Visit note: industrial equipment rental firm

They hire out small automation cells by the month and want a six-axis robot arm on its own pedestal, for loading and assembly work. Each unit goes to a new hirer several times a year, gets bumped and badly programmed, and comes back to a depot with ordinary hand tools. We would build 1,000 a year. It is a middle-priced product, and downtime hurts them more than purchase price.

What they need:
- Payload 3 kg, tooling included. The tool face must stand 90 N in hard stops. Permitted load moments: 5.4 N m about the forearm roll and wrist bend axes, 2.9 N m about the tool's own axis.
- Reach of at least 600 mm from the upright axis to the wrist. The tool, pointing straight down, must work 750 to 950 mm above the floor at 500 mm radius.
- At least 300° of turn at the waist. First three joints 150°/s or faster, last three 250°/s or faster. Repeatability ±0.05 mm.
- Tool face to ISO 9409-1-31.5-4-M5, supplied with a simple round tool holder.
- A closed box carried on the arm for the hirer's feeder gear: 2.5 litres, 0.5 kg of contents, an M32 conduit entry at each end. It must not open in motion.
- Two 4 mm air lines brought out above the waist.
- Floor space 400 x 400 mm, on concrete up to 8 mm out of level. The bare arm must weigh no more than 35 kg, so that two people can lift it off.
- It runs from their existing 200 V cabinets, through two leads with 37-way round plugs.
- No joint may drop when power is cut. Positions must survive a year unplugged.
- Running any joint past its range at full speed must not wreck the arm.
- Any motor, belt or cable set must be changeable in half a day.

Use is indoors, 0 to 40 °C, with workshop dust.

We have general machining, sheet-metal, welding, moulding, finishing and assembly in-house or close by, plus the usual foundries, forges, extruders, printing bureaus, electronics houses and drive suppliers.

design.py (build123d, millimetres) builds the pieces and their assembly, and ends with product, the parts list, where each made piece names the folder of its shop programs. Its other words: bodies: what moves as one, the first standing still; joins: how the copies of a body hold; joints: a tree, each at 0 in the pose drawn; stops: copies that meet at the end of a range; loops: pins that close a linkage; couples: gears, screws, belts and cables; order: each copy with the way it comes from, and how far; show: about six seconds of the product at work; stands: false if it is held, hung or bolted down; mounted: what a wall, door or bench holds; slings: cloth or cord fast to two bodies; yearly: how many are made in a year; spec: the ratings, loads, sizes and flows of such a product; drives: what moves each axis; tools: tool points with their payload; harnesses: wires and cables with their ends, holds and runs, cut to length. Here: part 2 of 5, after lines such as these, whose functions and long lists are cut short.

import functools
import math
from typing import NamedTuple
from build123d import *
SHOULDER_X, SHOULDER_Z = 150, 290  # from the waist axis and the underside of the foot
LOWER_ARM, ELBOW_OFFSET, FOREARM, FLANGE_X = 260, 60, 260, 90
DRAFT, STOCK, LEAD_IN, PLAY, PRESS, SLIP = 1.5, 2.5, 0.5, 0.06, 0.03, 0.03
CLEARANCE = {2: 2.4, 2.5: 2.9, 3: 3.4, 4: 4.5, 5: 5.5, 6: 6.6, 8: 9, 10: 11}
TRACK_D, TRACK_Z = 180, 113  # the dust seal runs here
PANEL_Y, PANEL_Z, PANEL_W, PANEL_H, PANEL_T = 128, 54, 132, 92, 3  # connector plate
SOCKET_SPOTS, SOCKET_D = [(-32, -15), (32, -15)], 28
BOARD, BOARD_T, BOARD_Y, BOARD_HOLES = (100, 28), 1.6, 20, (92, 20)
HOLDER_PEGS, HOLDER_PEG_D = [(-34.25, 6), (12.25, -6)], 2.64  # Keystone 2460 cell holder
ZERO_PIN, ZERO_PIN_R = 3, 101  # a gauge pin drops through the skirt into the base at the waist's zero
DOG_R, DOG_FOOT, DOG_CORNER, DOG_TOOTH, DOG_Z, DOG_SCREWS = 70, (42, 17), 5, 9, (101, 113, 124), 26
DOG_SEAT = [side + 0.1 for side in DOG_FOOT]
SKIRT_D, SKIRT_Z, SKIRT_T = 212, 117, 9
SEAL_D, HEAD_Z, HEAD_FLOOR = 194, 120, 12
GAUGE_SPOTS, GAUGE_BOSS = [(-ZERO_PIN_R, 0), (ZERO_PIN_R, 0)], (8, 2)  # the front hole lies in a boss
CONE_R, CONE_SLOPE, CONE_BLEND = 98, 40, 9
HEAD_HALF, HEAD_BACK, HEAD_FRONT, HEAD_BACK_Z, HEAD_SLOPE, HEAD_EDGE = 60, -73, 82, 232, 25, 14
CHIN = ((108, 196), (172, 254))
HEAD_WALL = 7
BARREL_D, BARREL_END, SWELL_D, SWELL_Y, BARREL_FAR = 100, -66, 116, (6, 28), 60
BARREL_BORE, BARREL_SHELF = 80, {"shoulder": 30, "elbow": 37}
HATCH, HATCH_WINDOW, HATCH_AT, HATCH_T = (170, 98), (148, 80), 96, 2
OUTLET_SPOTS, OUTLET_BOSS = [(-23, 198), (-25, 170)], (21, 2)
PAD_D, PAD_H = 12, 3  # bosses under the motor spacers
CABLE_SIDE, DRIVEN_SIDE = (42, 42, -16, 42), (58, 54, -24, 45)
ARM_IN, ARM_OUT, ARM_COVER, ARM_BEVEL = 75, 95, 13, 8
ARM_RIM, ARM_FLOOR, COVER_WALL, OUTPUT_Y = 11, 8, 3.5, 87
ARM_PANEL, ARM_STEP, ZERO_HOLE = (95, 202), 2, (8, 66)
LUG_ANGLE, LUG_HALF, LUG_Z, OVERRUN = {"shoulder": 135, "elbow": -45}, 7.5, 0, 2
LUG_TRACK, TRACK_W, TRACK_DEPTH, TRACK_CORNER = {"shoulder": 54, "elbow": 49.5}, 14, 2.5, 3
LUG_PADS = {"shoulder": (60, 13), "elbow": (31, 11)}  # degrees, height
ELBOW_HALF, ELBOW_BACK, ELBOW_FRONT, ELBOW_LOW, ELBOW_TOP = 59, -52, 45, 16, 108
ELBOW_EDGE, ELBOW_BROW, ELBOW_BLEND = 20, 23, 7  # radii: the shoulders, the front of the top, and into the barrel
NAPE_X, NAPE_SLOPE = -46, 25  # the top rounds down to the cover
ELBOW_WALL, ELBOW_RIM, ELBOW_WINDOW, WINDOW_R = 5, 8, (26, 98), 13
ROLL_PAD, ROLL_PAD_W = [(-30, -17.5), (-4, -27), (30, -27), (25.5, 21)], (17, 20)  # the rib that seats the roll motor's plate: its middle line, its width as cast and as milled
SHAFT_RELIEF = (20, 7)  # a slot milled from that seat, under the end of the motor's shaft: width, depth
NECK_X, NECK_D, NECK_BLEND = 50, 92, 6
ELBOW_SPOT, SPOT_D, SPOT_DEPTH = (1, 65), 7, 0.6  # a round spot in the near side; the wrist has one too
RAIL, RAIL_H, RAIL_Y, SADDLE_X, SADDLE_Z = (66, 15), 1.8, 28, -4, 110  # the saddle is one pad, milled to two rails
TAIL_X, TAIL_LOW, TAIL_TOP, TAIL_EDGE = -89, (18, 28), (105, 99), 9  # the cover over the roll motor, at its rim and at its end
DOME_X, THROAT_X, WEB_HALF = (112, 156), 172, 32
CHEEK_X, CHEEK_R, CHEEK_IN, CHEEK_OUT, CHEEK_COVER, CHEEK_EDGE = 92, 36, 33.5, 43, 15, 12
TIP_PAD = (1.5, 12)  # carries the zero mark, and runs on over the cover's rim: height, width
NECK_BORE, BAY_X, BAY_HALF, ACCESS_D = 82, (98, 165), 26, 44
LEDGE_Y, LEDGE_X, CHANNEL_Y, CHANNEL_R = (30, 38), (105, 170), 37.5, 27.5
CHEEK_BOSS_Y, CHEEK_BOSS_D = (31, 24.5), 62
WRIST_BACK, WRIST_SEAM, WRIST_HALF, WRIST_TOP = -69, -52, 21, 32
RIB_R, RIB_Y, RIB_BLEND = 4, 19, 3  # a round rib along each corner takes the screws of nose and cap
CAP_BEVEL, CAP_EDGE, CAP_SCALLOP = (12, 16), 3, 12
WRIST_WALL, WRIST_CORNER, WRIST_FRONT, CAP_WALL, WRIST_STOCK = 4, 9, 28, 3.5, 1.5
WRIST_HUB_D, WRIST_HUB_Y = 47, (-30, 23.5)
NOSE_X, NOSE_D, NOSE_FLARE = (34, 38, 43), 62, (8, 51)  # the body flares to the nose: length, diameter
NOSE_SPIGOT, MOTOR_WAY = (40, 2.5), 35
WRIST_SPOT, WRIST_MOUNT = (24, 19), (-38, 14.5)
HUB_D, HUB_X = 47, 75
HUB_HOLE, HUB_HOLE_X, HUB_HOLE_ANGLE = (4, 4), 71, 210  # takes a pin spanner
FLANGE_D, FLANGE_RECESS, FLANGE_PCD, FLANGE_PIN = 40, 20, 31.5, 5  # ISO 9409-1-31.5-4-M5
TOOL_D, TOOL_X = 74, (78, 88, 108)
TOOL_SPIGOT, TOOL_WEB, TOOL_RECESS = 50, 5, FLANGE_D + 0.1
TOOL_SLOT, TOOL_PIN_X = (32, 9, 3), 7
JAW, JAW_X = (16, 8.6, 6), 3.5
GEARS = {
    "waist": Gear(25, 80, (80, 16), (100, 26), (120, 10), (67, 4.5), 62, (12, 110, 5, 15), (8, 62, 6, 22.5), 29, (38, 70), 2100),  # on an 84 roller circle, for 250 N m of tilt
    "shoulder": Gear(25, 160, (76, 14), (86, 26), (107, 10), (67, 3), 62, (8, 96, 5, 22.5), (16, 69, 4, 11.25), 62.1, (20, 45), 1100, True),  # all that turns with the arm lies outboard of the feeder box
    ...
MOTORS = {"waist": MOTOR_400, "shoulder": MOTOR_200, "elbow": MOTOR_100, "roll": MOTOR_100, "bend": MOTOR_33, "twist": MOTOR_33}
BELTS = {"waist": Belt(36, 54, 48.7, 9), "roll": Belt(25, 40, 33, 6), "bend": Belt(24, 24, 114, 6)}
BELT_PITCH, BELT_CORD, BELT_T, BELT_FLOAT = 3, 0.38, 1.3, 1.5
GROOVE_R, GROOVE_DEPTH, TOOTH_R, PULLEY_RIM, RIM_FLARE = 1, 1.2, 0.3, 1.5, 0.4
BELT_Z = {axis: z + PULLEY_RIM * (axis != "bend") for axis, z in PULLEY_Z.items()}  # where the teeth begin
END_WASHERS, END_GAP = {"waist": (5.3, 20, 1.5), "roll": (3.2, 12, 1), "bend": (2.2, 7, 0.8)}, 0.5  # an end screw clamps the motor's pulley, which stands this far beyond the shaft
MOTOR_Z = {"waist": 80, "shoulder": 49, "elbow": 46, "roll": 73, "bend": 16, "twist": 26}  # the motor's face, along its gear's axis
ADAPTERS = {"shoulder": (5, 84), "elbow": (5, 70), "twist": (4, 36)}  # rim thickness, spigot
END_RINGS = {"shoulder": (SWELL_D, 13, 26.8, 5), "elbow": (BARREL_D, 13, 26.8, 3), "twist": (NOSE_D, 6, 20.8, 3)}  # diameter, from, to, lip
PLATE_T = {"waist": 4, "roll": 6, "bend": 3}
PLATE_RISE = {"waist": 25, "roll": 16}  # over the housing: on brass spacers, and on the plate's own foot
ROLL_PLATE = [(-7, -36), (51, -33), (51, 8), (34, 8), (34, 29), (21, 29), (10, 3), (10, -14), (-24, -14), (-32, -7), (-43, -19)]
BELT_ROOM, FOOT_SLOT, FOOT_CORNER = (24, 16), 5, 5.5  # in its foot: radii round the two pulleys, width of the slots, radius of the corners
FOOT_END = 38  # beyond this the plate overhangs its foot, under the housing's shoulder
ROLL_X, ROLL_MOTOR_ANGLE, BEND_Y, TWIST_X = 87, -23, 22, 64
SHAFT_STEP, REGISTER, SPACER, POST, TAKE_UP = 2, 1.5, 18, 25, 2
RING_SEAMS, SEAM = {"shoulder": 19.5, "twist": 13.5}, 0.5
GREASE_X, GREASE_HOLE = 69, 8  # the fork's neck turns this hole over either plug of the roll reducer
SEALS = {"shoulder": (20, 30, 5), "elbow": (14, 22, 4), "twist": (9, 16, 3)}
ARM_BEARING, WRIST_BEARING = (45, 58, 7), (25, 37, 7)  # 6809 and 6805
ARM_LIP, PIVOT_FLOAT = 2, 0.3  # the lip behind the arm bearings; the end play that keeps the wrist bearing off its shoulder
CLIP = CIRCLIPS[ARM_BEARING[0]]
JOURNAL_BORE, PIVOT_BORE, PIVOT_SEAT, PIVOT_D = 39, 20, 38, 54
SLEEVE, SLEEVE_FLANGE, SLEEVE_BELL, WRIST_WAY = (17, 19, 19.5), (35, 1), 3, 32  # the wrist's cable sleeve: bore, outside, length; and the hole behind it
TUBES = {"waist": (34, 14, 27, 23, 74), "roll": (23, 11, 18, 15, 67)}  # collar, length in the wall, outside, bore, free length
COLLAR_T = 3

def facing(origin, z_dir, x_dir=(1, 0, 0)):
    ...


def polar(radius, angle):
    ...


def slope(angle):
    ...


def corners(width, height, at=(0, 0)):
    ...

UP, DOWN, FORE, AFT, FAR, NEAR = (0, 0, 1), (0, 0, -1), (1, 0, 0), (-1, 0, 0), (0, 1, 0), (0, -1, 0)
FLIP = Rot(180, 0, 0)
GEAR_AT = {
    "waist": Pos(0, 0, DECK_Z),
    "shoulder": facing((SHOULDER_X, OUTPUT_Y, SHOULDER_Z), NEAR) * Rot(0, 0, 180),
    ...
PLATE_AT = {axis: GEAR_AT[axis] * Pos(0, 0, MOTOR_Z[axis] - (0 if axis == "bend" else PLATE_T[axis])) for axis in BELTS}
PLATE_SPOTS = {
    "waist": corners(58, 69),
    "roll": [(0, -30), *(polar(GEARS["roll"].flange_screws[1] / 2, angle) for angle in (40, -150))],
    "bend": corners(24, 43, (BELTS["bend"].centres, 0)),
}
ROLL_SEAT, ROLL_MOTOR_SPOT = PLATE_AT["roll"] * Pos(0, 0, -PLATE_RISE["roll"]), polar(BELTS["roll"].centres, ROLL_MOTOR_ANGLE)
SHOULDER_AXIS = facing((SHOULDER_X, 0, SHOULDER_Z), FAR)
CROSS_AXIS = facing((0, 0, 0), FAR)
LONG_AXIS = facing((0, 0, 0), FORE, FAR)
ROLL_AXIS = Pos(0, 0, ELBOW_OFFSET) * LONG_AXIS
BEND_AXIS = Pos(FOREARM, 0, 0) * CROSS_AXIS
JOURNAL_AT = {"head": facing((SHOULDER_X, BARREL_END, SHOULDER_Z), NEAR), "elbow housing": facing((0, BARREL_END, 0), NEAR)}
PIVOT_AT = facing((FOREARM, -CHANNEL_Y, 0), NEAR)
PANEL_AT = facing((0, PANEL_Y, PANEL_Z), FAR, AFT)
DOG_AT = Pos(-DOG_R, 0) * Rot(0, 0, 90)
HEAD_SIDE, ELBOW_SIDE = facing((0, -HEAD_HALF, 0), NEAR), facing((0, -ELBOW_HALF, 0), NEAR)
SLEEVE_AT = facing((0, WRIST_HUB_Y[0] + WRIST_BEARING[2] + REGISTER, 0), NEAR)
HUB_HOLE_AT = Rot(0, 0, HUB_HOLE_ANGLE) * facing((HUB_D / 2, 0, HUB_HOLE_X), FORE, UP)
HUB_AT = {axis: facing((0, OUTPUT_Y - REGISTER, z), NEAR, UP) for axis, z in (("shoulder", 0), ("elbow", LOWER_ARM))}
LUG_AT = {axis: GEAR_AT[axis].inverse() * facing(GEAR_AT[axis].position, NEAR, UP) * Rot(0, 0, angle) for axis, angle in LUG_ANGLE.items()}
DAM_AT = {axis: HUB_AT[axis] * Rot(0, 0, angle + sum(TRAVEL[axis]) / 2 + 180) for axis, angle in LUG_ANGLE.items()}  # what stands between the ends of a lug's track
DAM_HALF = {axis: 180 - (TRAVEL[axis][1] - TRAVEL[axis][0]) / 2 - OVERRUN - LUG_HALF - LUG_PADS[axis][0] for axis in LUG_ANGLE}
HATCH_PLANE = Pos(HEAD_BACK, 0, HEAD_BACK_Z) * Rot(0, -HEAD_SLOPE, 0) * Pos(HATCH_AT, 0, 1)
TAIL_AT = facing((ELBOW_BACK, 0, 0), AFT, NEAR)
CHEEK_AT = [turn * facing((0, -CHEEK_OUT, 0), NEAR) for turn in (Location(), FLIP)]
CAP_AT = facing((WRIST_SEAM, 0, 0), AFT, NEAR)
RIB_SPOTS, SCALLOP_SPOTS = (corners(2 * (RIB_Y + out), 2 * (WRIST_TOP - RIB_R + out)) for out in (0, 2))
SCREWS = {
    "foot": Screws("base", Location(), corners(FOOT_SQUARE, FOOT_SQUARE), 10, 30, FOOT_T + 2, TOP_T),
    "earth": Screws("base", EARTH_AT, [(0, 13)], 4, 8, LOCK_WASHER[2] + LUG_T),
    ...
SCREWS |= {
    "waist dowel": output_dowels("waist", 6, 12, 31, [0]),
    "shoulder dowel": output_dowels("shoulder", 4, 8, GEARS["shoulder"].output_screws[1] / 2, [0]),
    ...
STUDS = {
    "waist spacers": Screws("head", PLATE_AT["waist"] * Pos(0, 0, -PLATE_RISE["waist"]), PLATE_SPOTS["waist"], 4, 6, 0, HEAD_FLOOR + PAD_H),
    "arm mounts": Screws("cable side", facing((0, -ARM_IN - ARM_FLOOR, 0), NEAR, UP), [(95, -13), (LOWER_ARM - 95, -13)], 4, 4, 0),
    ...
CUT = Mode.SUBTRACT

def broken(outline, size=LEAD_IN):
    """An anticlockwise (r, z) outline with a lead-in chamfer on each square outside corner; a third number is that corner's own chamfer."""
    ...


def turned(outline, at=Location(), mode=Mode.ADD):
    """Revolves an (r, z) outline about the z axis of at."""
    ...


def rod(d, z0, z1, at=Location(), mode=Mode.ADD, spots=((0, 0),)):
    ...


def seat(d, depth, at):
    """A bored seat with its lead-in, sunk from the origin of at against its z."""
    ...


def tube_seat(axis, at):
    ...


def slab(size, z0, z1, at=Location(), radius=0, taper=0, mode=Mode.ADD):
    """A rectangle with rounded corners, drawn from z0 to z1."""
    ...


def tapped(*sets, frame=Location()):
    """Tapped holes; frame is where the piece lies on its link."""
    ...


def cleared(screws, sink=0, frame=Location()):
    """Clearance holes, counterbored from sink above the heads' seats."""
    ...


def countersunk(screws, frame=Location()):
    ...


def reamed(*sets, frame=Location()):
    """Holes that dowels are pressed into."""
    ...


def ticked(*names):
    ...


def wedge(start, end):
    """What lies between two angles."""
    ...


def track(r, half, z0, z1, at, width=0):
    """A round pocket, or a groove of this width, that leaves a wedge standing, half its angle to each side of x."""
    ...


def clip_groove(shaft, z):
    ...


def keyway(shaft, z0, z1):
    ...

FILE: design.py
def make_connector_plate():
    with BuildPart() as plate:
        slab((PANEL_W, PANEL_H), 0, PANEL_T, radius=4)
        rod(SOCKET_D + 0.5, 0, PANEL_T, mode=CUT, spots=SOCKET_SPOTS)
        rod(4.2, 0, PANEL_T, mode=CUT, spots=corners(*BOARD_HOLES, (0, BOARD_Y)))
        cleared(SCREWS["panel"], frame=PANEL_AT)
        tapped(SCREWS["sockets"], STUDS["air inlets"], frame=PANEL_AT)
    return plate.part


def make_battery_board():
    with BuildPart() as board:
        slab(BOARD, 0, BOARD_T)
        rod(3.2, 0, BOARD_T, mode=CUT, spots=corners(*BOARD_HOLES))
        rod(HOLDER_PEG_D, 0, BOARD_T, mode=CUT, spots=HOLDER_PEGS)
    return board.part


# Turning head

def head_body(wall):
    """The head between skirt and barrel, or the room inside it."""
    back, low = HEAD_BACK + wall, HEAD_Z + (HEAD_FLOOR if wall else 1)
    roof = lambda x: HEAD_BACK_Z + (x - HEAD_BACK) * slope(HEAD_SLOPE) - wall / math.cos(math.radians(HEAD_SLOPE))
    (x1, z1), (x2, z2) = CHIN
    chin = [(x2 - 0.5 * wall, z2 + 0.9 * wall), (x1 - 0.85 * wall, z1 + 0.55 * wall), (HEAD_FRONT - wall, low - 25)]
    with BuildPart() as body:
        with BuildSketch(Plane.XZ) as side:
            with BuildLine():
                Polyline(chin[2], (back, low - 25), (back, roof(back)), (SHOULDER_X - 8, roof(SHOULDER_X - 8)), chin[0])
                ThreePointArc(*chin)
            make_face()
            fillet(side.vertices().filter_by(lambda v: v.Y > low), HEAD_EDGE + 4 - wall)
        extrude(amount=HEAD_HALF - wall, taper=DRAFT)
        fillet(body.faces().sort_by(Axis.Y)[0].edges().filter_by(lambda e: e.center().Z > low), HEAD_EDGE - wall)
        mirror(about=Plane.XZ)
        split(bisect_by=Plane.XY.offset(low))
    return body.part


@functools.cache
def head_skin():
    rim = SKIRT_Z + SKIRT_T
    with BuildPart() as skin:
        add(head_body(0))
        turned([(0, HEAD_Z - 10), (CONE_R + (rim + 11 - HEAD_Z) / slope(CONE_SLOPE), HEAD_Z - 10), (20, rim + 1 + (CONE_R - 20) * slope(CONE_SLOPE)), (0, rim + 60)], Rot(0, 0, 90))
        fillet(skin.edges(Select.NEW), CONE_BLEND)
        split(bisect_by=Plane.XY.offset(rim - 2))
        with BuildSketch(Plane(SHOULDER_AXIS * Plane.XZ.location)) as barrel:
            Polygon((0, -90), (BARREL_D / 2 - 1, -90), (BARREL_D / 2 + 1, SWELL_Y[0]), (SWELL_D / 2 + 0.5, SWELL_Y[1]), (SWELL_D / 2 - 0.5, 90), (0, 90), align=None)
            fillet(barrel.vertices().filter_by(lambda v: abs(v.Y) < 50), 25)
        revolve(axis=Axis(SHOULDER_AXIS))
        fillet(skin.edges(Select.NEW), 8)
        turned([(0, SKIRT_Z - STOCK), (SKIRT_D / 2, SKIRT_Z - STOCK), (SKIRT_D / 2, rim - 1.5), (SKIRT_D / 2 - 1.5, rim), (CONE_R - 8, rim + 2), (0, rim + 2)])
        turned([(0, -2), (GAUGE_BOSS[0] / 2, -2), (GAUGE_BOSS[0] / 2 - 1, GAUGE_BOSS[1] - 0.2), (0, GAUGE_BOSS[1])], Pos(*GAUGE_SPOTS[1], rim))
        slab((HATCH[0] + 2, HATCH[1] + 2), -15, STOCK, HATCH_PLANE, 9)
        for spot in OUTLET_SPOTS:
            turned([(0, -1), (OUTLET_BOSS[0] / 2 + 1.5, -1), (OUTLET_BOSS[0] / 2 - 0.5, OUTLET_BOSS[1] + 1.5), (0, OUTLET_BOSS[1] + 1.5)], HEAD_SIDE * Pos(*spot))
        rod(150, BARREL_END - 40, BARREL_END - STOCK, SHOULDER_AXIS, CUT)
        rod(150, BARREL_FAR + STOCK, BARREL_FAR + 40, SHOULDER_AXIS, CUT)
    return skin.part


def barrel_room(axis):
    """The cored bore of a barrel; a shelf in it seats the reducer."""
    gear, (rim, spigot), shelf = GEARS[axis], ADAPTERS[axis], BARREL_SHELF[axis]
    floor, neck, mouth = OUTPUT_Y - gear.seat - rim + STOCK, spigot / 2 - STOCK, gear.flange[0] / 2 - STOCK
    return [(0, -95), (BARREL_BORE / 2, -95), (BARREL_BORE / 2, -52), (BARREL_BORE / 2 + 3, -44), (BARREL_BORE / 2 + 3, shelf - 3), (BARREL_BORE / 2, shelf),
            (neck, shelf), (neck, floor), (mouth, floor), (mouth, 90), (0, 90)]


@functools.cache
def head_room():
    floor, spacers = HEAD_Z + HEAD_FLOOR, STUDS["waist spacers"]
    with BuildPart() as room:
        add(head_body(HEAD_WALL))
        slab((HATCH[0] + 2, 2 * HEAD_HALF), -10.5, 0, HATCH_PLANE, mode=CUT)
        turned([(0, floor), (79, floor), (79, floor + 3), (40, floor + 3 + 39 * slope(CONE_SLOPE)), (0, floor + 40)])
        rod(PAD_D, -PAD_H, 1.5, spacers.at, CUT, spacers.spots)
        rod(SWELL_D - 2, BARREL_SHELF["shoulder"], HEAD_HALF, SHOULDER_AXIS, CUT)
        turned(barrel_room("shoulder"), SHOULDER_AXIS)
        slab(HATCH_WINDOW, -20, 25, HATCH_PLANE, 8)
        rod(GEARS["waist"].pilot[0] - 2 * STOCK, SKIRT_Z - 30, floor + 1)
    return room.part


def barrel_seat(axis, at):
    """Faces both ends of a barrel, and bores it for the reducer and its motor adapter."""
    gear, (rim, spigot) = GEARS[axis], ADAPTERS[axis]
    floor = OUTPUT_Y - gear.seat - rim
    rod(150, BARREL_END - 10, BARREL_END, at, CUT)
    rod(150, BARREL_FAR, BARREL_FAR + 10, at, CUT)
    seat(BARREL_BORE + 2, 4, at * Pos(0, 0, BARREL_END) * FLIP)
    seat(gear.flange[0] + 0.4, BARREL_FAR - floor, at * Pos(0, 0, BARREL_FAR))
    seat(spigot, floor - BARREL_SHELF[axis] + 0.5, at * Pos(0, 0, floor))


def make_head():
    with BuildPart() as head:
        add(head_skin())
        add(head_room(), mode=CUT)
        rod(SKIRT_D + 10, SKIRT_Z - 10, SKIRT_Z, mode=CUT)
        rod(SEAL_D, SKIRT_Z, HEAD_Z, mode=CUT)
        seat(GEARS["waist"].pilot[0], HEAD_FLOOR, Pos(0, 0, HEAD_Z) * FLIP)
        rod(PAD_D + 1, 0, 3, STUDS["waist spacers"].at, CUT, PLATE_SPOTS["waist"])
        slab((HATCH[0] + 6, HATCH[1] + 6), 0, 5, HATCH_PLANE, mode=CUT)
        barrel_seat("shoulder", SHOULDER_AXIS)
        slab(DOG_SEAT, HEAD_Z, DOG_Z[2], DOG_AT, DOG_CORNER, mode=CUT)
        rod(OUTLET_BOSS[0] + 3, 0, 3, STUDS["air outlets"].at, CUT, OUTLET_SPOTS)
        rod(ZERO_PIN, SKIRT_Z, SKIRT_Z + SKIRT_T + GAUGE_BOSS[1] + 0.5, mode=CUT, spots=GAUGE_SPOTS)
        tapped(*(SCREWS[name] for name in ("waist flange", "waist dog", "skirt", "hatch", "shoulder flange", "shoulder journal")), STUDS["waist spacers"], STUDS["air outlets"])
        cleared(SCREWS["head bracket"])
        countersunk(SCREWS["head bracket"])
        reamed(SCREWS["waist case dowel"], SCREWS["shoulder case dowel"])
        cleared(SCREWS["head mount"])
        cleared(SCREWS["waist post"])
    return head.part


def make_skirt_ring():
    with BuildPart() as keeper:
        with BuildSketch():
            Circle(SKIRT_D / 2 - 0.5)
            Circle(TRACK_D / 2 + 1.5, mode=CUT)
            with Locations(*SCREWS["skirt"].spots, *GAUGE_SPOTS):
                Circle(CLEARANCE[3] / 2, mode=CUT)
        extrude(amount=SCREWS["skirt"].grip)
    return keeper.part


def make_head_cover():
    with BuildPart() as cover:
        slab(HATCH, 0, HATCH_T, radius=8)
        cleared(SCREWS["hatch"], frame=HATCH_PLANE)
    return cover.part


# Lower arm

def arm_outline(low_r, top_r, back, front, inset=0):
    """A side of the lower arm in (x, z): its front runs off the round end at the shoulder, and its back is set in."""
    lean = math.degrees(math.asin((low_r - front) / LOWER_ARM))
    low, top, back = polar(low_r - inset, lean), polar(front - inset, lean), back + inset
    with BuildSketch() as outline:
        Circle(low_r - inset)
        with Locations((0, LOWER_ARM)):
            Circle(top_r - inset)
        Polygon((back, 0), low, (top[0], LOWER_ARM + top[1]), (back, LOWER_ARM), align=None)
        fillet(outline.vertices().filter_by(lambda v: abs(v.X - back) < 0.01 or LOWER_ARM / 2 < v.Y < LOWER_ARM - 1), 20 + inset)
    return outline.sketch


def side_face(outline, y, way):
    """An (x, z) outline set at y, looking along +y or -y."""
    face = (Plane.XZ.offset(-y) * outline).face()
    return face if face.normal_at().Y * way > 0 else -face


@functools.cache
def cable_side_skin():
    with BuildPart() as skin:
        extrude(side_face(arm_outline(*CABLE_SIDE, -0.5), STOCK - ARM_IN, -1), ARM_OUT - ARM_IN + 2 * STOCK, taper=DRAFT)
        extrude(side_face(arm_outline(*CABLE_SIDE, ARM_RIM), -ARM_OUT - STOCK, 1), ARM_OUT - ARM_IN - ARM_FLOOR + STOCK, taper=2, mode=CUT)
        fillet(skin.faces().filter_by(Axis.Y).sort_by(Axis.Y)[1].edges(), 3)
        turned([(0, -3), (5.2, -3), (4.5, 1.5), (0, 1.5)], SCREWS["arm earth"].at * Pos(*SCREWS["arm earth"].spots[0]))
    return skin.part


def make_cable_side():
    with BuildPart() as side:
        add(cable_side_skin())
        slab((800, 800), -ARM_OUT, -ARM_IN, CROSS_AXIS, mode=Mode.INTERSECT)
        for z in (0, LOWER_ARM):
            hub = facing((0, -ARM_IN - ARM_FLOOR, z), NEAR)
            rod(ARM_BEARING[1] + 1.5, 0, 4, hub, CUT)
            seat(ARM_BEARING[1] + SLIP, ARM_FLOOR - ARM_LIP, hub)
            rod(ARM_BEARING[1] - 4, -ARM_FLOOR - 1, 0, hub, CUT)
        rod(12, 0, 2, SCREWS["arm earth"].at, CUT, SCREWS["arm earth"].spots)
        tapped(SCREWS["cable cover"], SCREWS["arm earth"], STUDS["arm mounts"])
    return side.part


@functools.cache
def driven_side_skin():
    with BuildPart() as skin:
        extrude(side_face(arm_outline(*DRIVEN_SIDE, -0.5), ARM_IN - STOCK, 1), ARM_OUT - ARM_IN + 2 * STOCK, taper=DRAFT)
        slab((44, 128), ARM_OUT + STOCK, ARM_IN + ARM_STEP + ARM_FLOOR, Pos(12, 0, 142) * CROSS_AXIS, 14, 2, CUT)
        fillet(skin.faces().filter_by(Axis.Y).sort_by(Axis.Y)[1].edges(), 3)
    return skin.part


def make_driven_side():
    with BuildPart() as side:
        add(driven_side_skin())
        slab((800, 800), ARM_IN - 0.5, ARM_OUT, CROSS_AXIS, mode=Mode.INTERSECT)
        slab((200, 200), 0, ARM_IN, Pos(0, 0, ARM_PANEL[0] - 100) * CROSS_AXIS, mode=CUT)
        slab((200, 200), 0, ARM_IN + ARM_STEP, Pos(0, 0, ARM_PANEL[1] + 100) * CROSS_AXIS, mode=CUT)
        for axis, hub in HUB_AT.items():
            rod(GEARS[axis].body[0] + 1.5, 0, 20, hub, CUT)
            seat(GEARS[axis].output[0], REGISTER, hub)
            track(LUG_TRACK[axis], DAM_HALF[axis], -TRACK_DEPTH, 20, DAM_AT[axis], TRACK_W)
            cleared(SCREWS[f"{axis} output"])
            reamed(SCREWS[f"{axis} dowel"])
            tapped(SCREWS[f"{axis} grease"])
        rod(6.5, -ARM_IN - 8, -ARM_IN, facing((0, 0, 0), NEAR), CUT, [ZERO_HOLE])
        tapped(SCREWS["driven cover"])
        ticked("driven side")
    return side.part


def make_lug_pad(axis):
    """Urethane bar, as it lies bent in the end of a lug's track."""
    angle, height = LUG_PADS[axis]
    span = wedge(-angle / 2, angle / 2)
    with BuildPart() as pad:
        with BuildSketch() as plan:
            Circle(LUG_TRACK[axis] - 0.5)
            Circle(GEARS[axis].body[0] / 2 + 0.5, mode=CUT)
            add(span, mode=Mode.INTERSECT)
            fillet(plan.vertices(), 2.4)
        extrude(amount=height)
    return pad.part


@functools.cache
def arm_cover_skin(shape, way):
    with BuildPart() as skin:
        extrude(side_face(arm_outline(*shape), way * (ARM_OUT - STOCK), way), ARM_COVER + STOCK, taper=DRAFT)
        chamfer(skin.faces().sort_by(Axis.Y)[-1 if way > 0 else 0].edges(), ARM_BEVEL)
        fillet(skin.edges().filter_by(lambda e: min(way * v.Y for v in e.vertices()) > ARM_OUT and e.bounding_box().size.Y < 0.1), 5)
    return skin.part


def arm_cover_room(shape, way):
    with BuildPart() as room:
        extrude(side_face(arm_outline(*shape, ARM_RIM), way * (ARM_OUT - STOCK), way), ARM_COVER - COVER_WALL + STOCK, taper=5)
        fillet(room.faces().sort_by(Axis.Y)[-1 if way > 0 else 0].edges(), 3)
    return room.part


def arm_cover(shape, way, screws):
    with BuildPart() as cover:
        add(arm_cover_skin(shape, way))
        add(arm_cover_room(shape, way), mode=CUT)
        slab((800, 800), 0, way * ARM_OUT, CROSS_AXIS, mode=CUT)
        cleared(screws, ARM_COVER)
    return cover.part


def make_cable_cover():
    return arm_cover(CABLE_SIDE, -1, SCREWS["cable cover"])


def make_driven_cover():
    return arm_cover(DRIVEN_SIDE, 1, SCREWS["driven cover"])


# Elbow housing

@functools.cache
def elbow_skin():
    back = ELBOW_BACK - 40
    nape = ELBOW_TOP - (NAPE_X - back) * slope(NAPE_SLOPE)
    with BuildPart() as skin:
        with BuildSketch(Plane.XZ) as side:
            Polygon((back, ELBOW_LOW + 4), (ELBOW_FRONT, ELBOW_LOW - 24), (ELBOW_FRONT, ELBOW_TOP), (NAPE_X, ELBOW_TOP), (back, nape), align=None)
            fillet(side.vertices(), ELBOW_BROW)
        extrude(amount=ELBOW_HALF, taper=1.1)
        fillet(skin.faces().sort_by(Axis.Y)[0].edges(), ELBOW_EDGE)
        mirror(about=Plane.XZ)
        turned([(0, -90), (BARREL_D / 2 - 0.5, -90), (BARREL_D / 2 + 1.2, 0), (BARREL_D / 2 - 0.5, 90), (0, 90)], CROSS_AXIS * Rot(0, 0, 90))
        fillet(skin.edges(Select.NEW), ELBOW_BLEND)
        rod(NECK_D + 1, ELBOW_FRONT - 30, NECK_X + 15, ROLL_AXIS)
        fillet(skin.edges(Select.NEW), NECK_BLEND)
        rod(2 * NECK_D, NECK_X + STOCK, NECK_X + 15, ROLL_AXIS, CUT)
        with BuildSketch(Plane((SADDLE_X, 0, ELBOW_TOP - 4))) as saddle:
            x, y = RAIL[0] / 2, RAIL_Y + RAIL[1] / 2
            Polygon((x, -y), (x + y * slope(DRAFT), 0), (x, y), (-x, y), (-x - y * slope(DRAFT), 0), (-x, -y), align=None)
            fillet(saddle.vertices().filter_by(lambda v: abs(v.Y) > 1), 4)
        extrude(amount=SADDLE_Z + STOCK - ELBOW_TOP + 4, taper=8)
        slab((200, 300), STOCK, 50, TAIL_AT, mode=CUT)
        slab((400, 400), BARREL_END - STOCK, BARREL_FAR + STOCK, CROSS_AXIS, mode=Mode.INTERSECT)
    return skin.part


def roll_pad(width):
    with BuildSketch(Plane(ROLL_SEAT)) as plan:
        with BuildLine():
            Polyline(*ROLL_PAD)
            offset(amount=width / 2)
        make_face()
    return plan.sketch


@functools.cache
def elbow_room():
    low, top = ELBOW_LOW + 2, ELBOW_TOP - ELBOW_WALL - 1
    width = 2 * (ELBOW_HALF - ELBOW_WALL)
    with BuildPart() as room:
        slab((width, top - low), ELBOW_BACK + ELBOW_RIM, ELBOW_FRONT - ELBOW_WALL - 1, Pos(0, 0, (low + top) / 2) * LONG_AXIS, WINDOW_R + 1)
        fillet(room.faces().sort_by(Axis.X)[-1].edges(), WINDOW_R + 0.5)
        slab((width - 1, ELBOW_WINDOW[1] - ELBOW_WINDOW[0]), -12, 25, TAIL_AT * Pos(0, sum(ELBOW_WINDOW) / 2), WINDOW_R)
        extrude(Pos(-1.5, 0) * roll_pad(ROLL_PAD_W[0]), PAD_H + 2.5, dir=FORE, mode=CUT)
        rod(BARREL_D, BARREL_SHELF["elbow"], ELBOW_HALF, CROSS_AXIS, CUT)
        turned(barrel_room("elbow"), CROSS_AXIS)
        turned(broken([(0, -40), (BARREL_D / 2 - ELBOW_WALL, -40), (BARREL_D / 2 - ELBOW_WALL, 32), (0, 32)], 4), CROSS_AXIS)
        rod(GEARS["roll"].pilot[0] - 2 * STOCK, 30, NECK_X + 25, ROLL_AXIS)
    return room.part


def make_elbow_housing():
    with BuildPart() as housing:
        add(elbow_skin())
        add(elbow_room(), mode=CUT)
        slab((200, 300), 0, 10, TAIL_AT, mode=CUT)
        slab((200, 200), SADDLE_Z, SADDLE_Z + 10, mode=CUT)
        slab((200, 2 * RAIL_Y - RAIL[1]), SADDLE_Z - RAIL_H, SADDLE_Z, mode=CUT)
        rod(NECK_D + 2 * NECK_BLEND, NECK_X, NECK_X + 10, ROLL_AXIS, CUT)
        seat(GEARS["roll"].pilot[0], 16, ROLL_AXIS * Pos(0, 0, NECK_X))
        extrude(roll_pad(ROLL_PAD_W[1]), 6, dir=AFT, mode=CUT)
        with BuildSketch(Plane(ROLL_SEAT * Rot(0, 0, ROLL_MOTOR_ANGLE) * Pos(BELTS["roll"].centres / 2, 0))):
            SlotCenterToCenter(BELTS["roll"].centres, SHAFT_RELIEF[0])
        extrude(amount=-SHAFT_RELIEF[1], mode=CUT)
        rod(SPOT_D, -SPOT_DEPTH, 1, ELBOW_SIDE, CUT, [ELBOW_SPOT])
        barrel_seat("elbow", CROSS_AXIS)
        tapped(*(SCREWS[name] for name in ("elbow flange", "elbow journal", "roll flange", "roll plate", "tail", "cradle")))
        cleared(SCREWS["elbow mounts"])
        reamed(SCREWS["elbow case dowel"], SCREWS["roll case dowel"])
        ticked("housing neck")
    return housing.part


def tail_body(wall):
    """The elbow's rear cover along z from its rim, or the room inside it."""
    width = 2 * ELBOW_HALF
    with BuildPart() as body:
        for z, z0, z1, across in zip((-STOCK, ELBOW_BACK - TAIL_X - wall), TAIL_LOW, TAIL_TOP, (width, width - 2)):
            with BuildSketch(Plane.XY.offset(z)):
                with Locations((0, (z0 + z1) / 2)):
                    RectangleRounded(across - 2 * wall, z1 - z0 - 2 * wall, ELBOW_EDGE - wall)
        loft(ruled=True)
        fillet(body.faces().sort_by(Axis.Z)[-1].edges(), TAIL_EDGE - wall)
    return body.part


def elbow_cover_room():
    with BuildPart() as room:
        add(tail_body(COVER_WALL))
        for x, y in SCREWS["tail"].spots:
            turned([(0, -STOCK), (5.5, -STOCK), (6.5, 36), (0, 36)], Pos(x, y), CUT)
    return room.part


def make_elbow_cover():
    with BuildPart() as cover:
        add(tail_body(0))
        add(elbow_cover_room(), mode=CUT)
        split(bisect_by=Plane.XY)
        cleared(SCREWS["tail"], ELBOW_BACK - TAIL_X, TAIL_AT)
    return cover.part


# Forearm

def cheek_outline(inset=0):
    r, back = CHEEK_R - inset, CHEEK_X + inset
    with BuildSketch() as outline:
        with BuildLine():
            Polyline((FOREARM, r), (back, r), (back, -r), (FOREARM, -r))
            ThreePointArc((FOREARM, -r), (FOREARM + r, 0), (FOREARM, r))
        make_face()
        fillet(outline.vertices().group_by(Axis.X)[0], 5)
    return outline.sketch


def tip_pad():
    high, width = TIP_PAD
    with BuildSketch() as pad:
        with Locations((FOREARM + CHEEK_R, 0)):
            Trapezoid(width + 4, 4 * high, 60, rotation=-90)
        with Locations((FOREARM, 0)):
            Circle(CHEEK_R + high, mode=Mode.INTERSECT)
    return pad.sketch


@functools.cache
def fork_skin():
    r = NECK_D / 2
    with BuildPart() as skin:
        for outline in (cheek_outline(), tip_pad()):
            extrude(Plane.XZ * outline, CHEEK_OUT + STOCK, both=True)
        for turn in (Location(), FLIP):
            slab((2 * CHEEK_IN + 3, 30), 0, THROAT_X + 10, turn * Pos(0, 0, WEB_HALF + 15) * LONG_AXIS, 8, mode=CUT)
            slab((200, 2 * CHEEK_IN), 0, 40, turn * Pos(THROAT_X + 100, 0), 4, -DRAFT, CUT)
        with BuildSketch(Plane.XY):
            with BuildLine():
                Polyline((DOME_X[1], WEB_HALF - 8), (DOME_X[1], 0), (NECK_X + 1 - STOCK, 0), (NECK_X + 1 - STOCK, r + 0.5), (DOME_X[0], r - 2))
                TangentArc((DOME_X[0], r - 2), (DOME_X[1], WEB_HALF - 8), tangent=(DOME_X[0] - NECK_X - 1 + STOCK, -2.5))
            make_face()
        revolve(axis=Axis.X)
        for turn, y in zip((FLIP, Location()), CHEEK_BOSS_Y):
            turned([(0, y - STOCK - 1), (CHEEK_BOSS_D / 2 - 2, y - STOCK - 1), (CHEEK_BOSS_D / 2 + 2, CHEEK_IN + 2), (0, CHEEK_IN + 2)], turn * BEND_AXIS)
        for z in (40, -40):
            slab((100, sum(CHEEK_BOSS_Y) - 2 * STOCK), 0, z, Pos(FOREARM, (CHEEK_BOSS_Y[1] - CHEEK_BOSS_Y[0]) / 2), 4, -1.1, CUT)
    return skin.part


@functools.cache
def fork_room():
    with BuildPart() as room:
        slab((BAY_X[1] - BAY_X[0] - 2, 2 * BAY_HALF), -CHEEK_OUT - 25, LEDGE_Y[0], Pos(sum(BAY_X) / 2 + 1, 0) * CROSS_AXIS, 6)
        slab((34, 30), 0, CHEEK_OUT + 25, Pos(FOREARM - BELTS["bend"].centres, 0) * CROSS_AXIS, 4)
        rod(ACCESS_D, BAY_X[1] - 5, THROAT_X + 25, LONG_AXIS)
    return room.part

def make_fork():
    gear = GEARS["bend"]
    with BuildPart() as fork:
        add(fork_skin())
        add(fork_room(), mode=CUT)
        rod(120, 0, NECK_X + 1, LONG_AXIS, CUT)
        rod(NECK_BORE, NECK_X, ROLL_X - REGISTER, LONG_AXIS, CUT)
        seat(GEARS["roll"].output[0], REGISTER, facing((ROLL_X - REGISTER, 0, 0), AFT, FAR))
        tube_seat("roll", facing((ROLL_X, 0, 0), AFT, FAR))
        for at in CHEEK_AT:
            slab((300, 100), 0, 10, at * Pos(CHEEK_X - 1 + 150, 0), mode=CUT)
        with BuildSketch(Plane(CHEEK_AT[0])):
            with Locations((BAY_X[0] + 7, 0)):
                SlotOverall(2 * BAY_HALF - 1, 14, rotation=90)
        extrude(amount=-CHEEK_OUT - 22, mode=CUT)
        with BuildSketch(Plane(CHEEK_AT[0])):
            SlotCenterPoint((FOREARM - 60, 0), (FOREARM, 0), 2 * CHANNEL_R)
        extrude(amount=CHANNEL_Y - CHEEK_OUT, mode=CUT)
        seat(PIVOT_SEAT, CHANNEL_Y - CHEEK_BOSS_Y[0], PIVOT_AT)
        slab((LEDGE_X[1] - LEDGE_X[0], 2 * BAY_HALF + 2), LEDGE_Y[1], 50, Pos(sum(LEDGE_X) / 2, 0) * CROSS_AXIS, 5, mode=CUT)
        rod(gear.flange[0] + 1, BEND_Y + gear.body[1], 50, BEND_AXIS, CUT)
        seat(gear.body[0], 10, BEND_AXIS * Pos(0, 0, BEND_Y + gear.body[1]))
        rod(CHEEK_BOSS_D + 2, -CHEEK_BOSS_Y[0], CHEEK_BOSS_Y[1], BEND_AXIS, CUT)
        rod(GREASE_HOLE, 0, NECK_D, Pos(GREASE_X, 0) * CROSS_AXIS, CUT)
        cleared(SCREWS["roll output"])
        reamed(SCREWS["roll dowel"], SCREWS["bend case dowel"])
        ticked("fork neck", "cheek")
        tapped(*(SCREWS[name] for name in ("bend flange", "bend plate", "pivot", "near cheek", "far cheek")), STUDS["bay post"], STUDS["cheek mount"])
    return fork.part


@functools.cache
def cheek_cover_skin():
    with BuildPart() as skin:
        with BuildSketch(Plane.XY.offset(-STOCK)):
            SlotCenterPoint((FOREARM - 120, 0), (FOREARM, 0), 2 * CHEEK_R)
        extrude(amount=CHEEK_COVER + STOCK, taper=DRAFT)
        fillet(skin.faces().sort_by(Axis.Z)[-1].edges(), CHEEK_EDGE)
        extrude(Pos(0, 0, -STOCK) * tip_pad(), STOCK + SCREWS["near cheek"].grip - 2, taper=DRAFT)
        with BuildSketch(Plane.XZ) as heel:
            Polygon((CHEEK_X - 0.2, -5), (400, -5), (400, CHEEK_COVER + 3), (CHEEK_X + 15, CHEEK_COVER + 3), (CHEEK_X + 0.2, 6), align=None)
            fillet(heel.vertices().sort_by(Axis.X)[1], 6)
        extrude(amount=50, both=True, mode=Mode.INTERSECT)
    return skin.part


def cheek_cover_room():
    with BuildPart() as room:
        extrude(Pos(0, 0, -STOCK) * cheek_outline(9.5), CHEEK_COVER - COVER_WALL + STOCK, taper=3)
        fillet(room.faces().sort_by(Axis.Z)[-1].edges(), 3.5)
    return room.part


def make_forearm_cover():
    with BuildPart() as cover:
        add(cheek_cover_skin())
        add(cheek_cover_room(), mode=CUT)
        split(bisect_by=Plane.XY)
        cleared(SCREWS["near cheek"], 10, CHEEK_AT[0])
    return cover.part


# Wrist

def wrist_section():
    """Flat sides between four round ribs; top and bottom run off the ribs with their draft."""
    y, z = (centre + out for centre, out in zip(RIB_SPOTS[-1], polar(RIB_R, 90 - DRAFT)))
    with BuildSketch() as section:
        Polygon((0, 0), (WRIST_HALF, 0), (WRIST_HALF, WRIST_TOP - RIB_R), (y, z), (0, z + y * slope(DRAFT)), align=None)
        with Locations(RIB_SPOTS[-1]):
            Circle(RIB_R)
        fillet(section.vertices().filter_by(lambda v: abs(v.X - WRIST_HALF) < 0.01 and v.Y > 1), RIB_BLEND)
        mirror(about=Plane.YZ)
        mirror(about=Plane.XZ)
    return section.sketch


@functools.cache
def wrist_skin():
    (run, flare), front = NOSE_FLARE, NOSE_X[0] + WRIST_STOCK
    with BuildPart() as skin:
        extrude(Plane.YZ.offset(front) * wrist_section(), front - WRIST_SEAM + WRIST_STOCK, dir=AFT)
        for turn, y in zip((FLIP, Location()), WRIST_HUB_Y):
            turned([(0, 0), (WRIST_HUB_D / 2, 0), (WRIST_HUB_D / 2 - 1, abs(y) + WRIST_STOCK), (0, abs(y) + WRIST_STOCK)], turn * CROSS_AXIS)
        turned([(0, NOSE_X[0] - run), (WRIST_HALF - 1, NOSE_X[0] - run), (flare / 2, NOSE_X[0] - 1), (flare / 2, front), (0, front)], LONG_AXIS * Rot(0, 0, 90))
    return skin.part


@functools.cache
def wrist_room():
    with BuildPart() as room:
        slab((2 * (WRIST_HALF - WRIST_WALL), 2 * (WRIST_TOP - WRIST_WALL)), WRIST_SEAM - 20, WRIST_FRONT, LONG_AXIS, WRIST_CORNER)
        fillet(room.faces().sort_by(Axis.X)[-1].edges(), 3)
        rod(NOSE_SPIGOT[0] - 14, WRIST_FRONT, NOSE_X[0] + 20, LONG_AXIS)
    return room.part


def make_wrist_body():
    near, far = facing((0, WRIST_HUB_Y[0], 0), NEAR), facing((0, WRIST_HUB_Y[1], 0), FAR)
    with BuildPart() as wrist:
        add(wrist_skin())
        add(wrist_room(), mode=CUT)
        slab((100, 100), WRIST_SEAM, NOSE_X[0], LONG_AXIS, mode=Mode.INTERSECT)
        for at in (near, far):
            rod(WRIST_HUB_D + 2, 0, 5, at, CUT)
        seat(NOSE_SPIGOT[0], NOSE_SPIGOT[1] + LEAD_IN, SCREWS["wrist nose"].at)
        rod(MOTOR_WAY, WRIST_FRONT - 3, NOSE_X[0], LONG_AXIS, CUT)
        seat(GEARS["bend"].output[0], REGISTER, far)
        seat(WRIST_BEARING[1] + SLIP, WRIST_BEARING[2], near)
        rod(SLEEVE_FLANGE[0], 0, REGISTER, SLEEVE_AT, CUT)
        rod(WRIST_WAY, WRIST_HUB_Y[0], BEND_Y - SCREWS["bend output"].grip, CROSS_AXIS, CUT)
        rod(SPOT_D, WRIST_HALF - SPOT_DEPTH, WRIST_HALF + 1, facing((0, 0, 0), NEAR), CUT, [WRIST_SPOT])
        cleared(SCREWS["bend output"])
        cleared(SCREWS["wrist mount"])
        countersunk(SCREWS["wrist mount"])
        reamed(SCREWS["bend dowel"])
        tapped(SCREWS["wrist nose"], SCREWS["wrist cap"])
    return wrist.part


def cap_body(wall):
    """The wrist's end cap along z from its rim, or the room inside it."""
    (run, rise), length, half = CAP_BEVEL, WRIST_SEAM - WRIST_BACK - wall, RIB_Y + RIB_R
    size = (2 * (WRIST_HALF - WRIST_WALL) + 2, 2 * (WRIST_TOP - WRIST_WALL) - 2) if wall else (2 * half, 2 * WRIST_TOP)
    end = WRIST_TOP - rise - wall / 2
    with BuildPart() as body:
        slab(size, -WRIST_STOCK, length, radius=WRIST_CORNER if wall else RIB_R, taper=2)
        with BuildSketch(Plane.YZ):
            Polygon((-end - 2 * rise, length - 2 * run), (end + 2 * rise, length - 2 * run), (end, length), (-end, length), align=None)
        extrude(amount=half + 1, both=True, mode=Mode.INTERSECT)
        fillet(body.edges().filter_by(lambda e: e.bounding_box().min.Z > 0), CAP_EDGE)
    return body.part


def make_wrist_cap():
    with BuildPart() as cap:
        add(cap_body(0))
        add(cap_body(CAP_WALL), mode=CUT)
        split(bisect_by=Plane.XY)
        cleared(SCREWS["wrist cap"], frame=CAP_AT)
        rod(CAP_SCALLOP, SCREWS["wrist cap"].grip, WRIST_SEAM - WRIST_BACK, mode=CUT, spots=SCALLOP_SPOTS)
    return cap.part


def nose_outline():
    (back, face, end), bore, spigot = NOSE_X, ADAPTERS["twist"][1] / 2, (NOSE_SPIGOT[0] - PLAY) / 2
    ears, tail = math.ceil(math.hypot(*RIB_SPOTS[0]) + RIB_R + 1), back - NOSE_SPIGOT[1]
    return broken([(bore, tail), (spigot, tail), (spigot, back), (ears, back), (ears, face), (NOSE_D / 2, face), (NOSE_D / 2, end), (bore, end)], 0.4)


def nose_plan():
    with BuildSketch() as plan:
        RectangleRounded(2 * (RIB_Y + RIB_R), 2 * WRIST_TOP, RIB_R)
        Circle(NOSE_D / 2 + 0.3)
        fillet(plan.vertices().filter_by(lambda v: 1 < abs(v.Y) < WRIST_TOP - RIB_R - 1), 6)
    return plan.sketch


def make_wrist_nose():
    """Carries the twist drive, and is screwed to the body's ribs by its four ears."""
    with BuildPart() as nose:
        turned(nose_outline())
        extrude(nose_plan(), NOSE_X[2], mode=Mode.INTERSECT)
        cleared(SCREWS["wrist nose"], NOSE_X[2] - NOSE_X[1], LONG_AXIS)
        tapped(SCREWS["twist flange"], frame=LONG_AXIS)
        reamed(SCREWS["twist case dowel"], frame=LONG_AXIS)
        ticked("nose")
    return nose.part


# Turned pieces: each has its (r, z) outline

BEARING_Z = ARM_IN + BARREL_END + ARM_LIP
CLIP_Z = BEARING_Z + ARM_BEARING[2]
JOURNAL_END = CLIP_Z + CLIP[1] + 2.5


def journal_outline():
    r, face = (ARM_BEARING[0] - SLIP) / 2, ARM_IN + BARREL_END - 2
    return broken([(BARREL_BORE / 2 - 3, -3), (BARREL_BORE / 2 + 1 - PLAY / 2, -3), (BARREL_BORE / 2 + 1 - PLAY / 2, 0), (BARREL_D / 2, 0), (BARREL_D / 2, face + 0.5),
                   (r + 2, face + 0.5), (r + 2, BEARING_Z, 0), (r, BEARING_Z), (r, JOURNAL_END), (JOURNAL_BORE / 2, JOURNAL_END), (JOURNAL_BORE / 2, 4), (BARREL_BORE / 2 - 3, 4)])


def make_journal():
    """Closes a barrel and carries the cable side's bearing; the harness passes through it."""
    with BuildPart() as journal:
        turned(journal_outline())
        clip_groove(ARM_BEARING[0], CLIP_Z)
        cleared(SCREWS["elbow journal"], 5, JOURNAL_AT["elbow housing"])
    return journal.part


def pivot_outline():
    r, wall, top = (WRIST_BEARING[0] - SLIP) / 2, CHANNEL_Y - CHEEK_BOSS_Y[0], SCREWS["pivot"].grip
    shoulder = PIVOT_FLOAT - CHANNEL_Y - WRIST_HUB_Y[0]
    end, spigot = shoulder - WRIST_BEARING[2], (PIVOT_SEAT - PLAY) / 2
    return broken([(PIVOT_BORE / 2, end, 1), (r, end), (r, shoulder), (r + 1.5, shoulder, 0), (r + 1.5, -wall), (spigot, -wall), (spigot, 0), (PIVOT_D / 2, 0), (PIVOT_D / 2, top), (PIVOT_BORE / 2, top)])


def make_wrist_pivot():
    with BuildPart() as pivot:
        turned(pivot_outline())
        cleared(SCREWS["pivot"], frame=PIVOT_AT)
        countersunk(SCREWS["pivot"], PIVOT_AT)
    return pivot.part


def sleeve_outline(bell=0, lip=0):
    (bore, outside, length), (flange, thick) = SLEEVE, SLEEVE_FLANGE
    return broken([(bore / 2, 0, bell), ((flange - PLAY) / 2, 0), ((flange - PLAY) / 2, thick), (outside / 2 + 1.5, thick), (outside / 2, thick + 1.5), (outside / 2, length), (bore / 2, length, lip)], 0.3)


def make_wrist_sleeve():
    """Turns with the wrist inside the pivot, so that the harness bends over a bell mouth that does not move against it."""
    with BuildPart() as sleeve:
        turned(sleeve_outline())
        for end, radius in ((0, SLEEVE_BELL), (-1, LEAD_IN)):
            fillet(sleeve.faces().sort_by(Axis.Z)[end].inner_wires()[0].edges(), radius)
    return sleeve.part


def adapter_outline(axis):
    gear, motor, (rim, spigot), face = GEARS[axis], MOTORS[axis], ADAPTERS[axis], MOTOR_Z[axis]
    floor, recess, seal, spigot = gear.seat + gear.pilot[1], face - motor.pilot[1], SEALS[axis][1] / 2, (spigot - PLAY) / 2
    return broken([(gear.pilot[0] / 2, gear.seat), (gear.flange[0] / 2, gear.seat), (gear.flange[0] / 2, gear.seat + rim), (spigot, gear.seat + rim), (spigot, face),
                   (motor.pilot[0] / 2, face), (motor.pilot[0] / 2, recess), (seal, recess), (seal, floor), (gear.pilot[0] / 2, floor)], 0.4)


def adapter(axis):
    """Centres a motor on its reducer, and holds the shaft seal."""
    with BuildPart() as piece:
        turned(adapter_outline(axis))
        cleared(SCREWS[f"{axis} flange"], frame=GEAR_AT[axis])
        cleared(SCREWS[f"{axis} case dowel"], frame=GEAR_AT[axis])
        tapped(SCREWS[f"{axis} motor"], frame=GEAR_AT[axis])
    return piece.part


def end_ring_outline(axis):
    gear, (d, z0, z1, _) = GEARS[axis], END_RINGS[axis]
    bore, flange, face = gear.body[0] / 2, gear.flange[0] / 2 + 0.3, gear.body[1]
    crown = [(bore, LUG_Z), (LUG_TRACK[axis] - 1, LUG_Z), (LUG_TRACK[axis] - 1, z0)] if axis in LUG_TRACK else [(bore, z0)]
    return broken([(d / 2, z0, 1), (d / 2, z1), (flange, z1), (flange, face), (bore, face), *crown], 0.4)


def lug_cuts(axis):
    """Radius and floor of the two cuts that leave the lug: down to the ring's face, and on into the well for its screws."""
    gear, (d, face, _, lip) = GEARS[axis], END_RINGS[axis]
    return (d / 2 + TRACK_CORNER, face), (gear.flange[0] / 2, gear.body[1] - lip)


def end_ring(axis):
    """Clamps a reducer's flange and covers it. Where the screws lie in a well, what is left standing of it is the stop lug."""
    d = END_RINGS[axis][0]
    with BuildPart() as collar:
        turned(end_ring_outline(axis))
        if axis in LUG_TRACK:
            for r, floor in lug_cuts(axis):
                track(r, LUG_HALF, LUG_Z, floor, LUG_AT[axis])
        if axis in RING_SEAMS:
            turned([(r, RING_SEAMS[axis] + z) for r, z in ((d / 2 - SEAM, 0), (d, 0), (d, SEAM), (d / 2 - SEAM, SEAM))], mode=CUT)
        cleared(SCREWS[f"{axis} flange"], frame=GEAR_AT[axis])
        ticked(f"{axis} ring")
    return collar.part


def tube_outline(axis):
    collar, wall, outside, bore, length = TUBES[axis]
    tight, rim = outside / 2 + 0.05, collar / 2 - 0.2
    return broken([(bore / 2, -wall - 1), (tight, -wall - 1), (tight, -COLLAR_T), (rim, -COLLAR_T), (rim, -0.1), (outside / 2, -0.1), (outside / 2, length), (bore / 2, length)])


def cable_tube(axis):
    """Keeps the harness off the hollow input shaft that spins round it; the reducer traps its collar."""
    with BuildPart() as tube:
        turned(tube_outline(axis))
    return tube.part


def pulley_radius(teeth):
    return teeth * BELT_PITCH / (2 * math.pi) - BELT_CORD


def shaft_shoulder(motor):
    return motor.pilot[1] + 0.3


def pinion_z(axis):
    """From a motor's face to the teeth of its pulley."""
    return abs(MOTOR_Z[axis] - BELT_Z[axis] - (BELTS[axis].width + BELT_FLOAT) * (axis != "bend"))


def pulley_sizes(axis, on_motor):
    """Teeth, bore, toothed length and the hub that reaches back to the shaft's shoulder."""
    belt, motor = BELTS[axis], MOTORS[axis]
    if on_motor:
        return belt.motor_teeth, motor.shaft[0], belt.width + BELT_FLOAT, round(pinion_z(axis) - PULLEY_RIM - shaft_shoulder(motor), 1)
    return belt.gear_teeth, GEARS[axis].shaft[0], belt.width + BELT_FLOAT, 0


def pulley_outline(axis, on_motor):
    """A motor's pulley has a nose or a recess for its end washer; the bend reducer's has a recess for its circlip."""
    teeth, bore, face, hub = pulley_sizes(axis, on_motor)
    r, back, boss = pulley_radius(teeth), -PULLEY_RIM, bore / 2 + 4
    rear, front = [(bore / 2, back)], [(bore / 2, face)]
    if on_motor:
        nose, end = END_WASHERS[axis][1] / 2 + 1, MOTORS[axis].shaft[1] + END_GAP - pinion_z(axis)
        rear, front = [(bore / 2, back - hub), (boss, back - hub), (boss, back)], [(nose, face), (nose, end), (bore / 2, end)]
    elif axis == "bend":
        rear = [(bore / 2, 0), (boss, 0), (boss, back)]
    return broken([*rear, (r + 2, back), (r + 2, -RIM_FLARE), (r, 0), (r, face, LEAD_IN), *front], 0.3)


def tooth_tip(teeth):
    """The centres of a groove on the x axis and of the rounded tooth tip beside it."""
    r = pulley_radius(teeth)
    groove, tip, apart = r - GROOVE_DEPTH + GROOVE_R, r - TOOTH_R, GROOVE_R + TOOTH_R
    return Vector(groove, 0), Vector(polar(tip, math.degrees(math.acos((groove ** 2 + tip ** 2 - apart ** 2) / (2 * groove * tip)))))


def pulley(axis, on_motor):
    """One flared rim; the other pulley of the stage has its rim on the other side."""
    teeth, bore, face, hub = pulley_sizes(axis, on_motor)
    r, (centre, tip) = pulley_radius(teeth), tooth_tip(teeth)
    crest, flank = tip.normalized() * r, centre + (tip - centre).normalized() * GROOVE_R
    with BuildSketch() as groove:
        with BuildLine():
            RadiusArc((r - GROOVE_DEPTH, 0), flank, GROOVE_R)
            RadiusArc(flank, crest, -TOOTH_R)
            Polyline(crest, (r + 1, crest.Y), (r + 1, 0))
            mirror(about=Plane.XZ)
        make_face()
    with BuildPart() as wheel:
        turned(pulley_outline(axis, on_motor))
        with BuildSketch():
            with PolarLocations(0, teeth):
                add(groove.sketch)
        extrude(amount=face, dir=UP, mode=CUT)
        keyway(bore, -PULLEY_RIM - hub, wheel.part.bounding_box().max.Z)
    return wheel.part


def tool_flange_outline():
    back, web, register = TWIST_X - REGISTER, TWIST_X + SCREWS["twist output"].grip, GEARS["twist"].output[0] / 2
    boss = FLANGE_D / 2 - 0.02
    return broken([(0, TWIST_X), (register, TWIST_X), (register, back), (HUB_D / 2, back), (HUB_D / 2, HUB_X), (boss, HUB_X), (boss, FLANGE_X),
                   (FLANGE_RECESS / 2, FLANGE_X), (FLANGE_RECESS / 2, web), (0, web)])


def make_tool_flange():
    with BuildPart() as flange:
        turned(tool_flange_outline())
        cleared(SCREWS["twist output"])
        tapped(SCREWS["tool"], SCREWS["twist grease"])
        reamed(SCREWS["twist dowel"])
        ticked("tool flange")
        rod(FLANGE_PIN, FLANGE_X - 7, FLANGE_X, Pos(FLANGE_PCD / 2, 0), CUT)
        d, depth = HUB_HOLE
        turned([(0, -depth - 0.3 * d), (d / 2, -depth), (d / 2, 1), (0, 1)], HUB_HOLE_AT, CUT)
    return flange.part


def tool_body_outline():
    back, seam, _ = TOOL_X
    spigot, top = (TOOL_SPIGOT - PLAY) / 2, FLANGE_X + TOOL_WEB
    return broken([(TOOL_RECESS / 2, back), (TOOL_D / 2, back, 1), (TOOL_D / 2, seam, 0.3), (spigot, seam), (spigot, top), (8, top), (8, FLANGE_X), (TOOL_RECESS / 2, FLANGE_X)])


def make_tool_body():
    with BuildPart() as body:
        turned(tool_body_outline())
        cleared(SCREWS["tool"])
        tapped(SCREWS["tool cap"])
        rod(FLANGE_PIN - PRESS, FLANGE_X, FLANGE_X + TOOL_WEB, Pos(FLANGE_PCD / 2, 0), CUT)
    return body.part


def tool_cap_outline():
    _, seam, face = TOOL_X
    return broken([(0, face - 7), (TOOL_SPIGOT / 2, face - 7), (TOOL_SPIGOT / 2, seam), (TOOL_D / 2, seam, 0.3), (TOOL_D / 2, face, 1), (0, face)])


def make_tool_cap():
    with BuildPart() as cap:
        turned(tool_cap_outline())
        slab(TOOL_SLOT[:2], TOOL_X[2] - TOOL_SLOT[2], TOOL_X[2], radius=2.5, mode=CUT)
        rod(FLANGE_PIN - PRESS, TOOL_X[2] - 8, TOOL_X[2], Pos(TOOL_PIN_X, 0), CUT)
        cleared(SCREWS["tool cap"], 8)
        tapped(SCREWS["jaw"])
    return cap.part


def make_tool_jaw():
    with BuildPart() as jaw:
        slab(JAW[:2], 0, JAW[2], Pos(JAW_X, 0), 1)
        rod(FLANGE_PIN + SLIP, 0, JAW[2], Pos(TOOL_PIN_X, 0), CUT)
        cleared(SCREWS["jaw"], frame=SCREWS["jaw"].at)
    return jaw.part


# Motor plates of the belt stages: their slots lie along the belt, to tension it

def motor_plate(axis):
    motor, x = MOTORS[axis], BELTS[axis].centres
    with BuildPart() as plate:
        with BuildSketch() as plan:
            if axis == "waist":
                half = [(16, 28.5), (-37, 28.5), (-37, 39.5), (38, 39.5), (x + 30, 30)]
                Polygon(*((u, -v) for u, v in half), *half[::-1], align=None)
            else:
                with Locations((x, 0)):
                    Rectangle(38, 2 * BAY_HALF)
            fillet(plan.vertices(), 4)
            with Locations((x, 0)):
                Circle(motor.pilot[0] / 2 + 0.1, mode=CUT)
            with Locations(*PLATE_SPOTS[axis]):
                width = CLEARANCE[SCREWS[f"{axis} plate"].d]
                SlotOverall(width + 2 * TAKE_UP, width, mode=CUT)
        extrude(amount=PLATE_T[axis])
        tapped(SCREWS[f"{axis} motor"], frame=PLATE_AT[axis])
    return plate.part


def roll_plate_outline():
    with BuildSketch() as plan:
        Polygon(*ROLL_PLATE, align=None)
        fillet(plan.vertices(), FOOT_CORNER)
    return plan.sketch


def belt_loop(big, small, centres):
    """What lies inside a belt round two radii, along x."""
    lean = math.degrees(math.acos((big - small) / centres))
    (x0, y0), (x1, y1) = polar(big, lean), polar(small, lean)
    with BuildSketch() as plan:
        with BuildLine():
            Line((x0, -y0), (centres + x1, -y1))
            ThreePointArc((centres + x1, -y1), (centres + small, 0), (centres + x1, y1))
            Line((centres + x1, y1), (x0, y0))
            ThreePointArc((x0, y0), (-big, 0), (x0, -y0))
        make_face()
    return plan.sketch


def belt_room(inset=0):
    """The pocket round the roll belt."""
    return Rot(0, 0, ROLL_MOTOR_ANGLE) * belt_loop(*(r - inset for r in BELT_ROOM), BELTS["roll"].centres)


def make_roll_motor_plate():
    """Its foot stands round the belt on the housing's front wall, and leads the motor's 22 W there with a drop of about 12 K."""
    rise, top = PLATE_RISE["roll"], PLATE_T["roll"]
    with BuildPart() as plate:
        extrude(Pos(0, 0, -rise) * roll_plate_outline(), rise + top)
        extrude(belt_room(), -rise, mode=CUT)
        slab((40, 100), -rise, 0, Pos(FOOT_END + 20, 0), mode=CUT)
        seat(MOTORS["roll"].pilot[0], top, Pos(*ROLL_MOTOR_SPOT, top))
        with BuildSketch(Plane.XY.offset(-rise)):
            with Locations(*PLATE_SPOTS["roll"]):
                SlotCenterToCenter(2 * TAKE_UP, FOOT_SLOT, rotation=ROLL_MOTOR_ANGLE)
        extrude(amount=rise + top, mode=CUT)
        tapped(SCREWS["roll motor"], frame=PLATE_AT["roll"])
    return plate.part
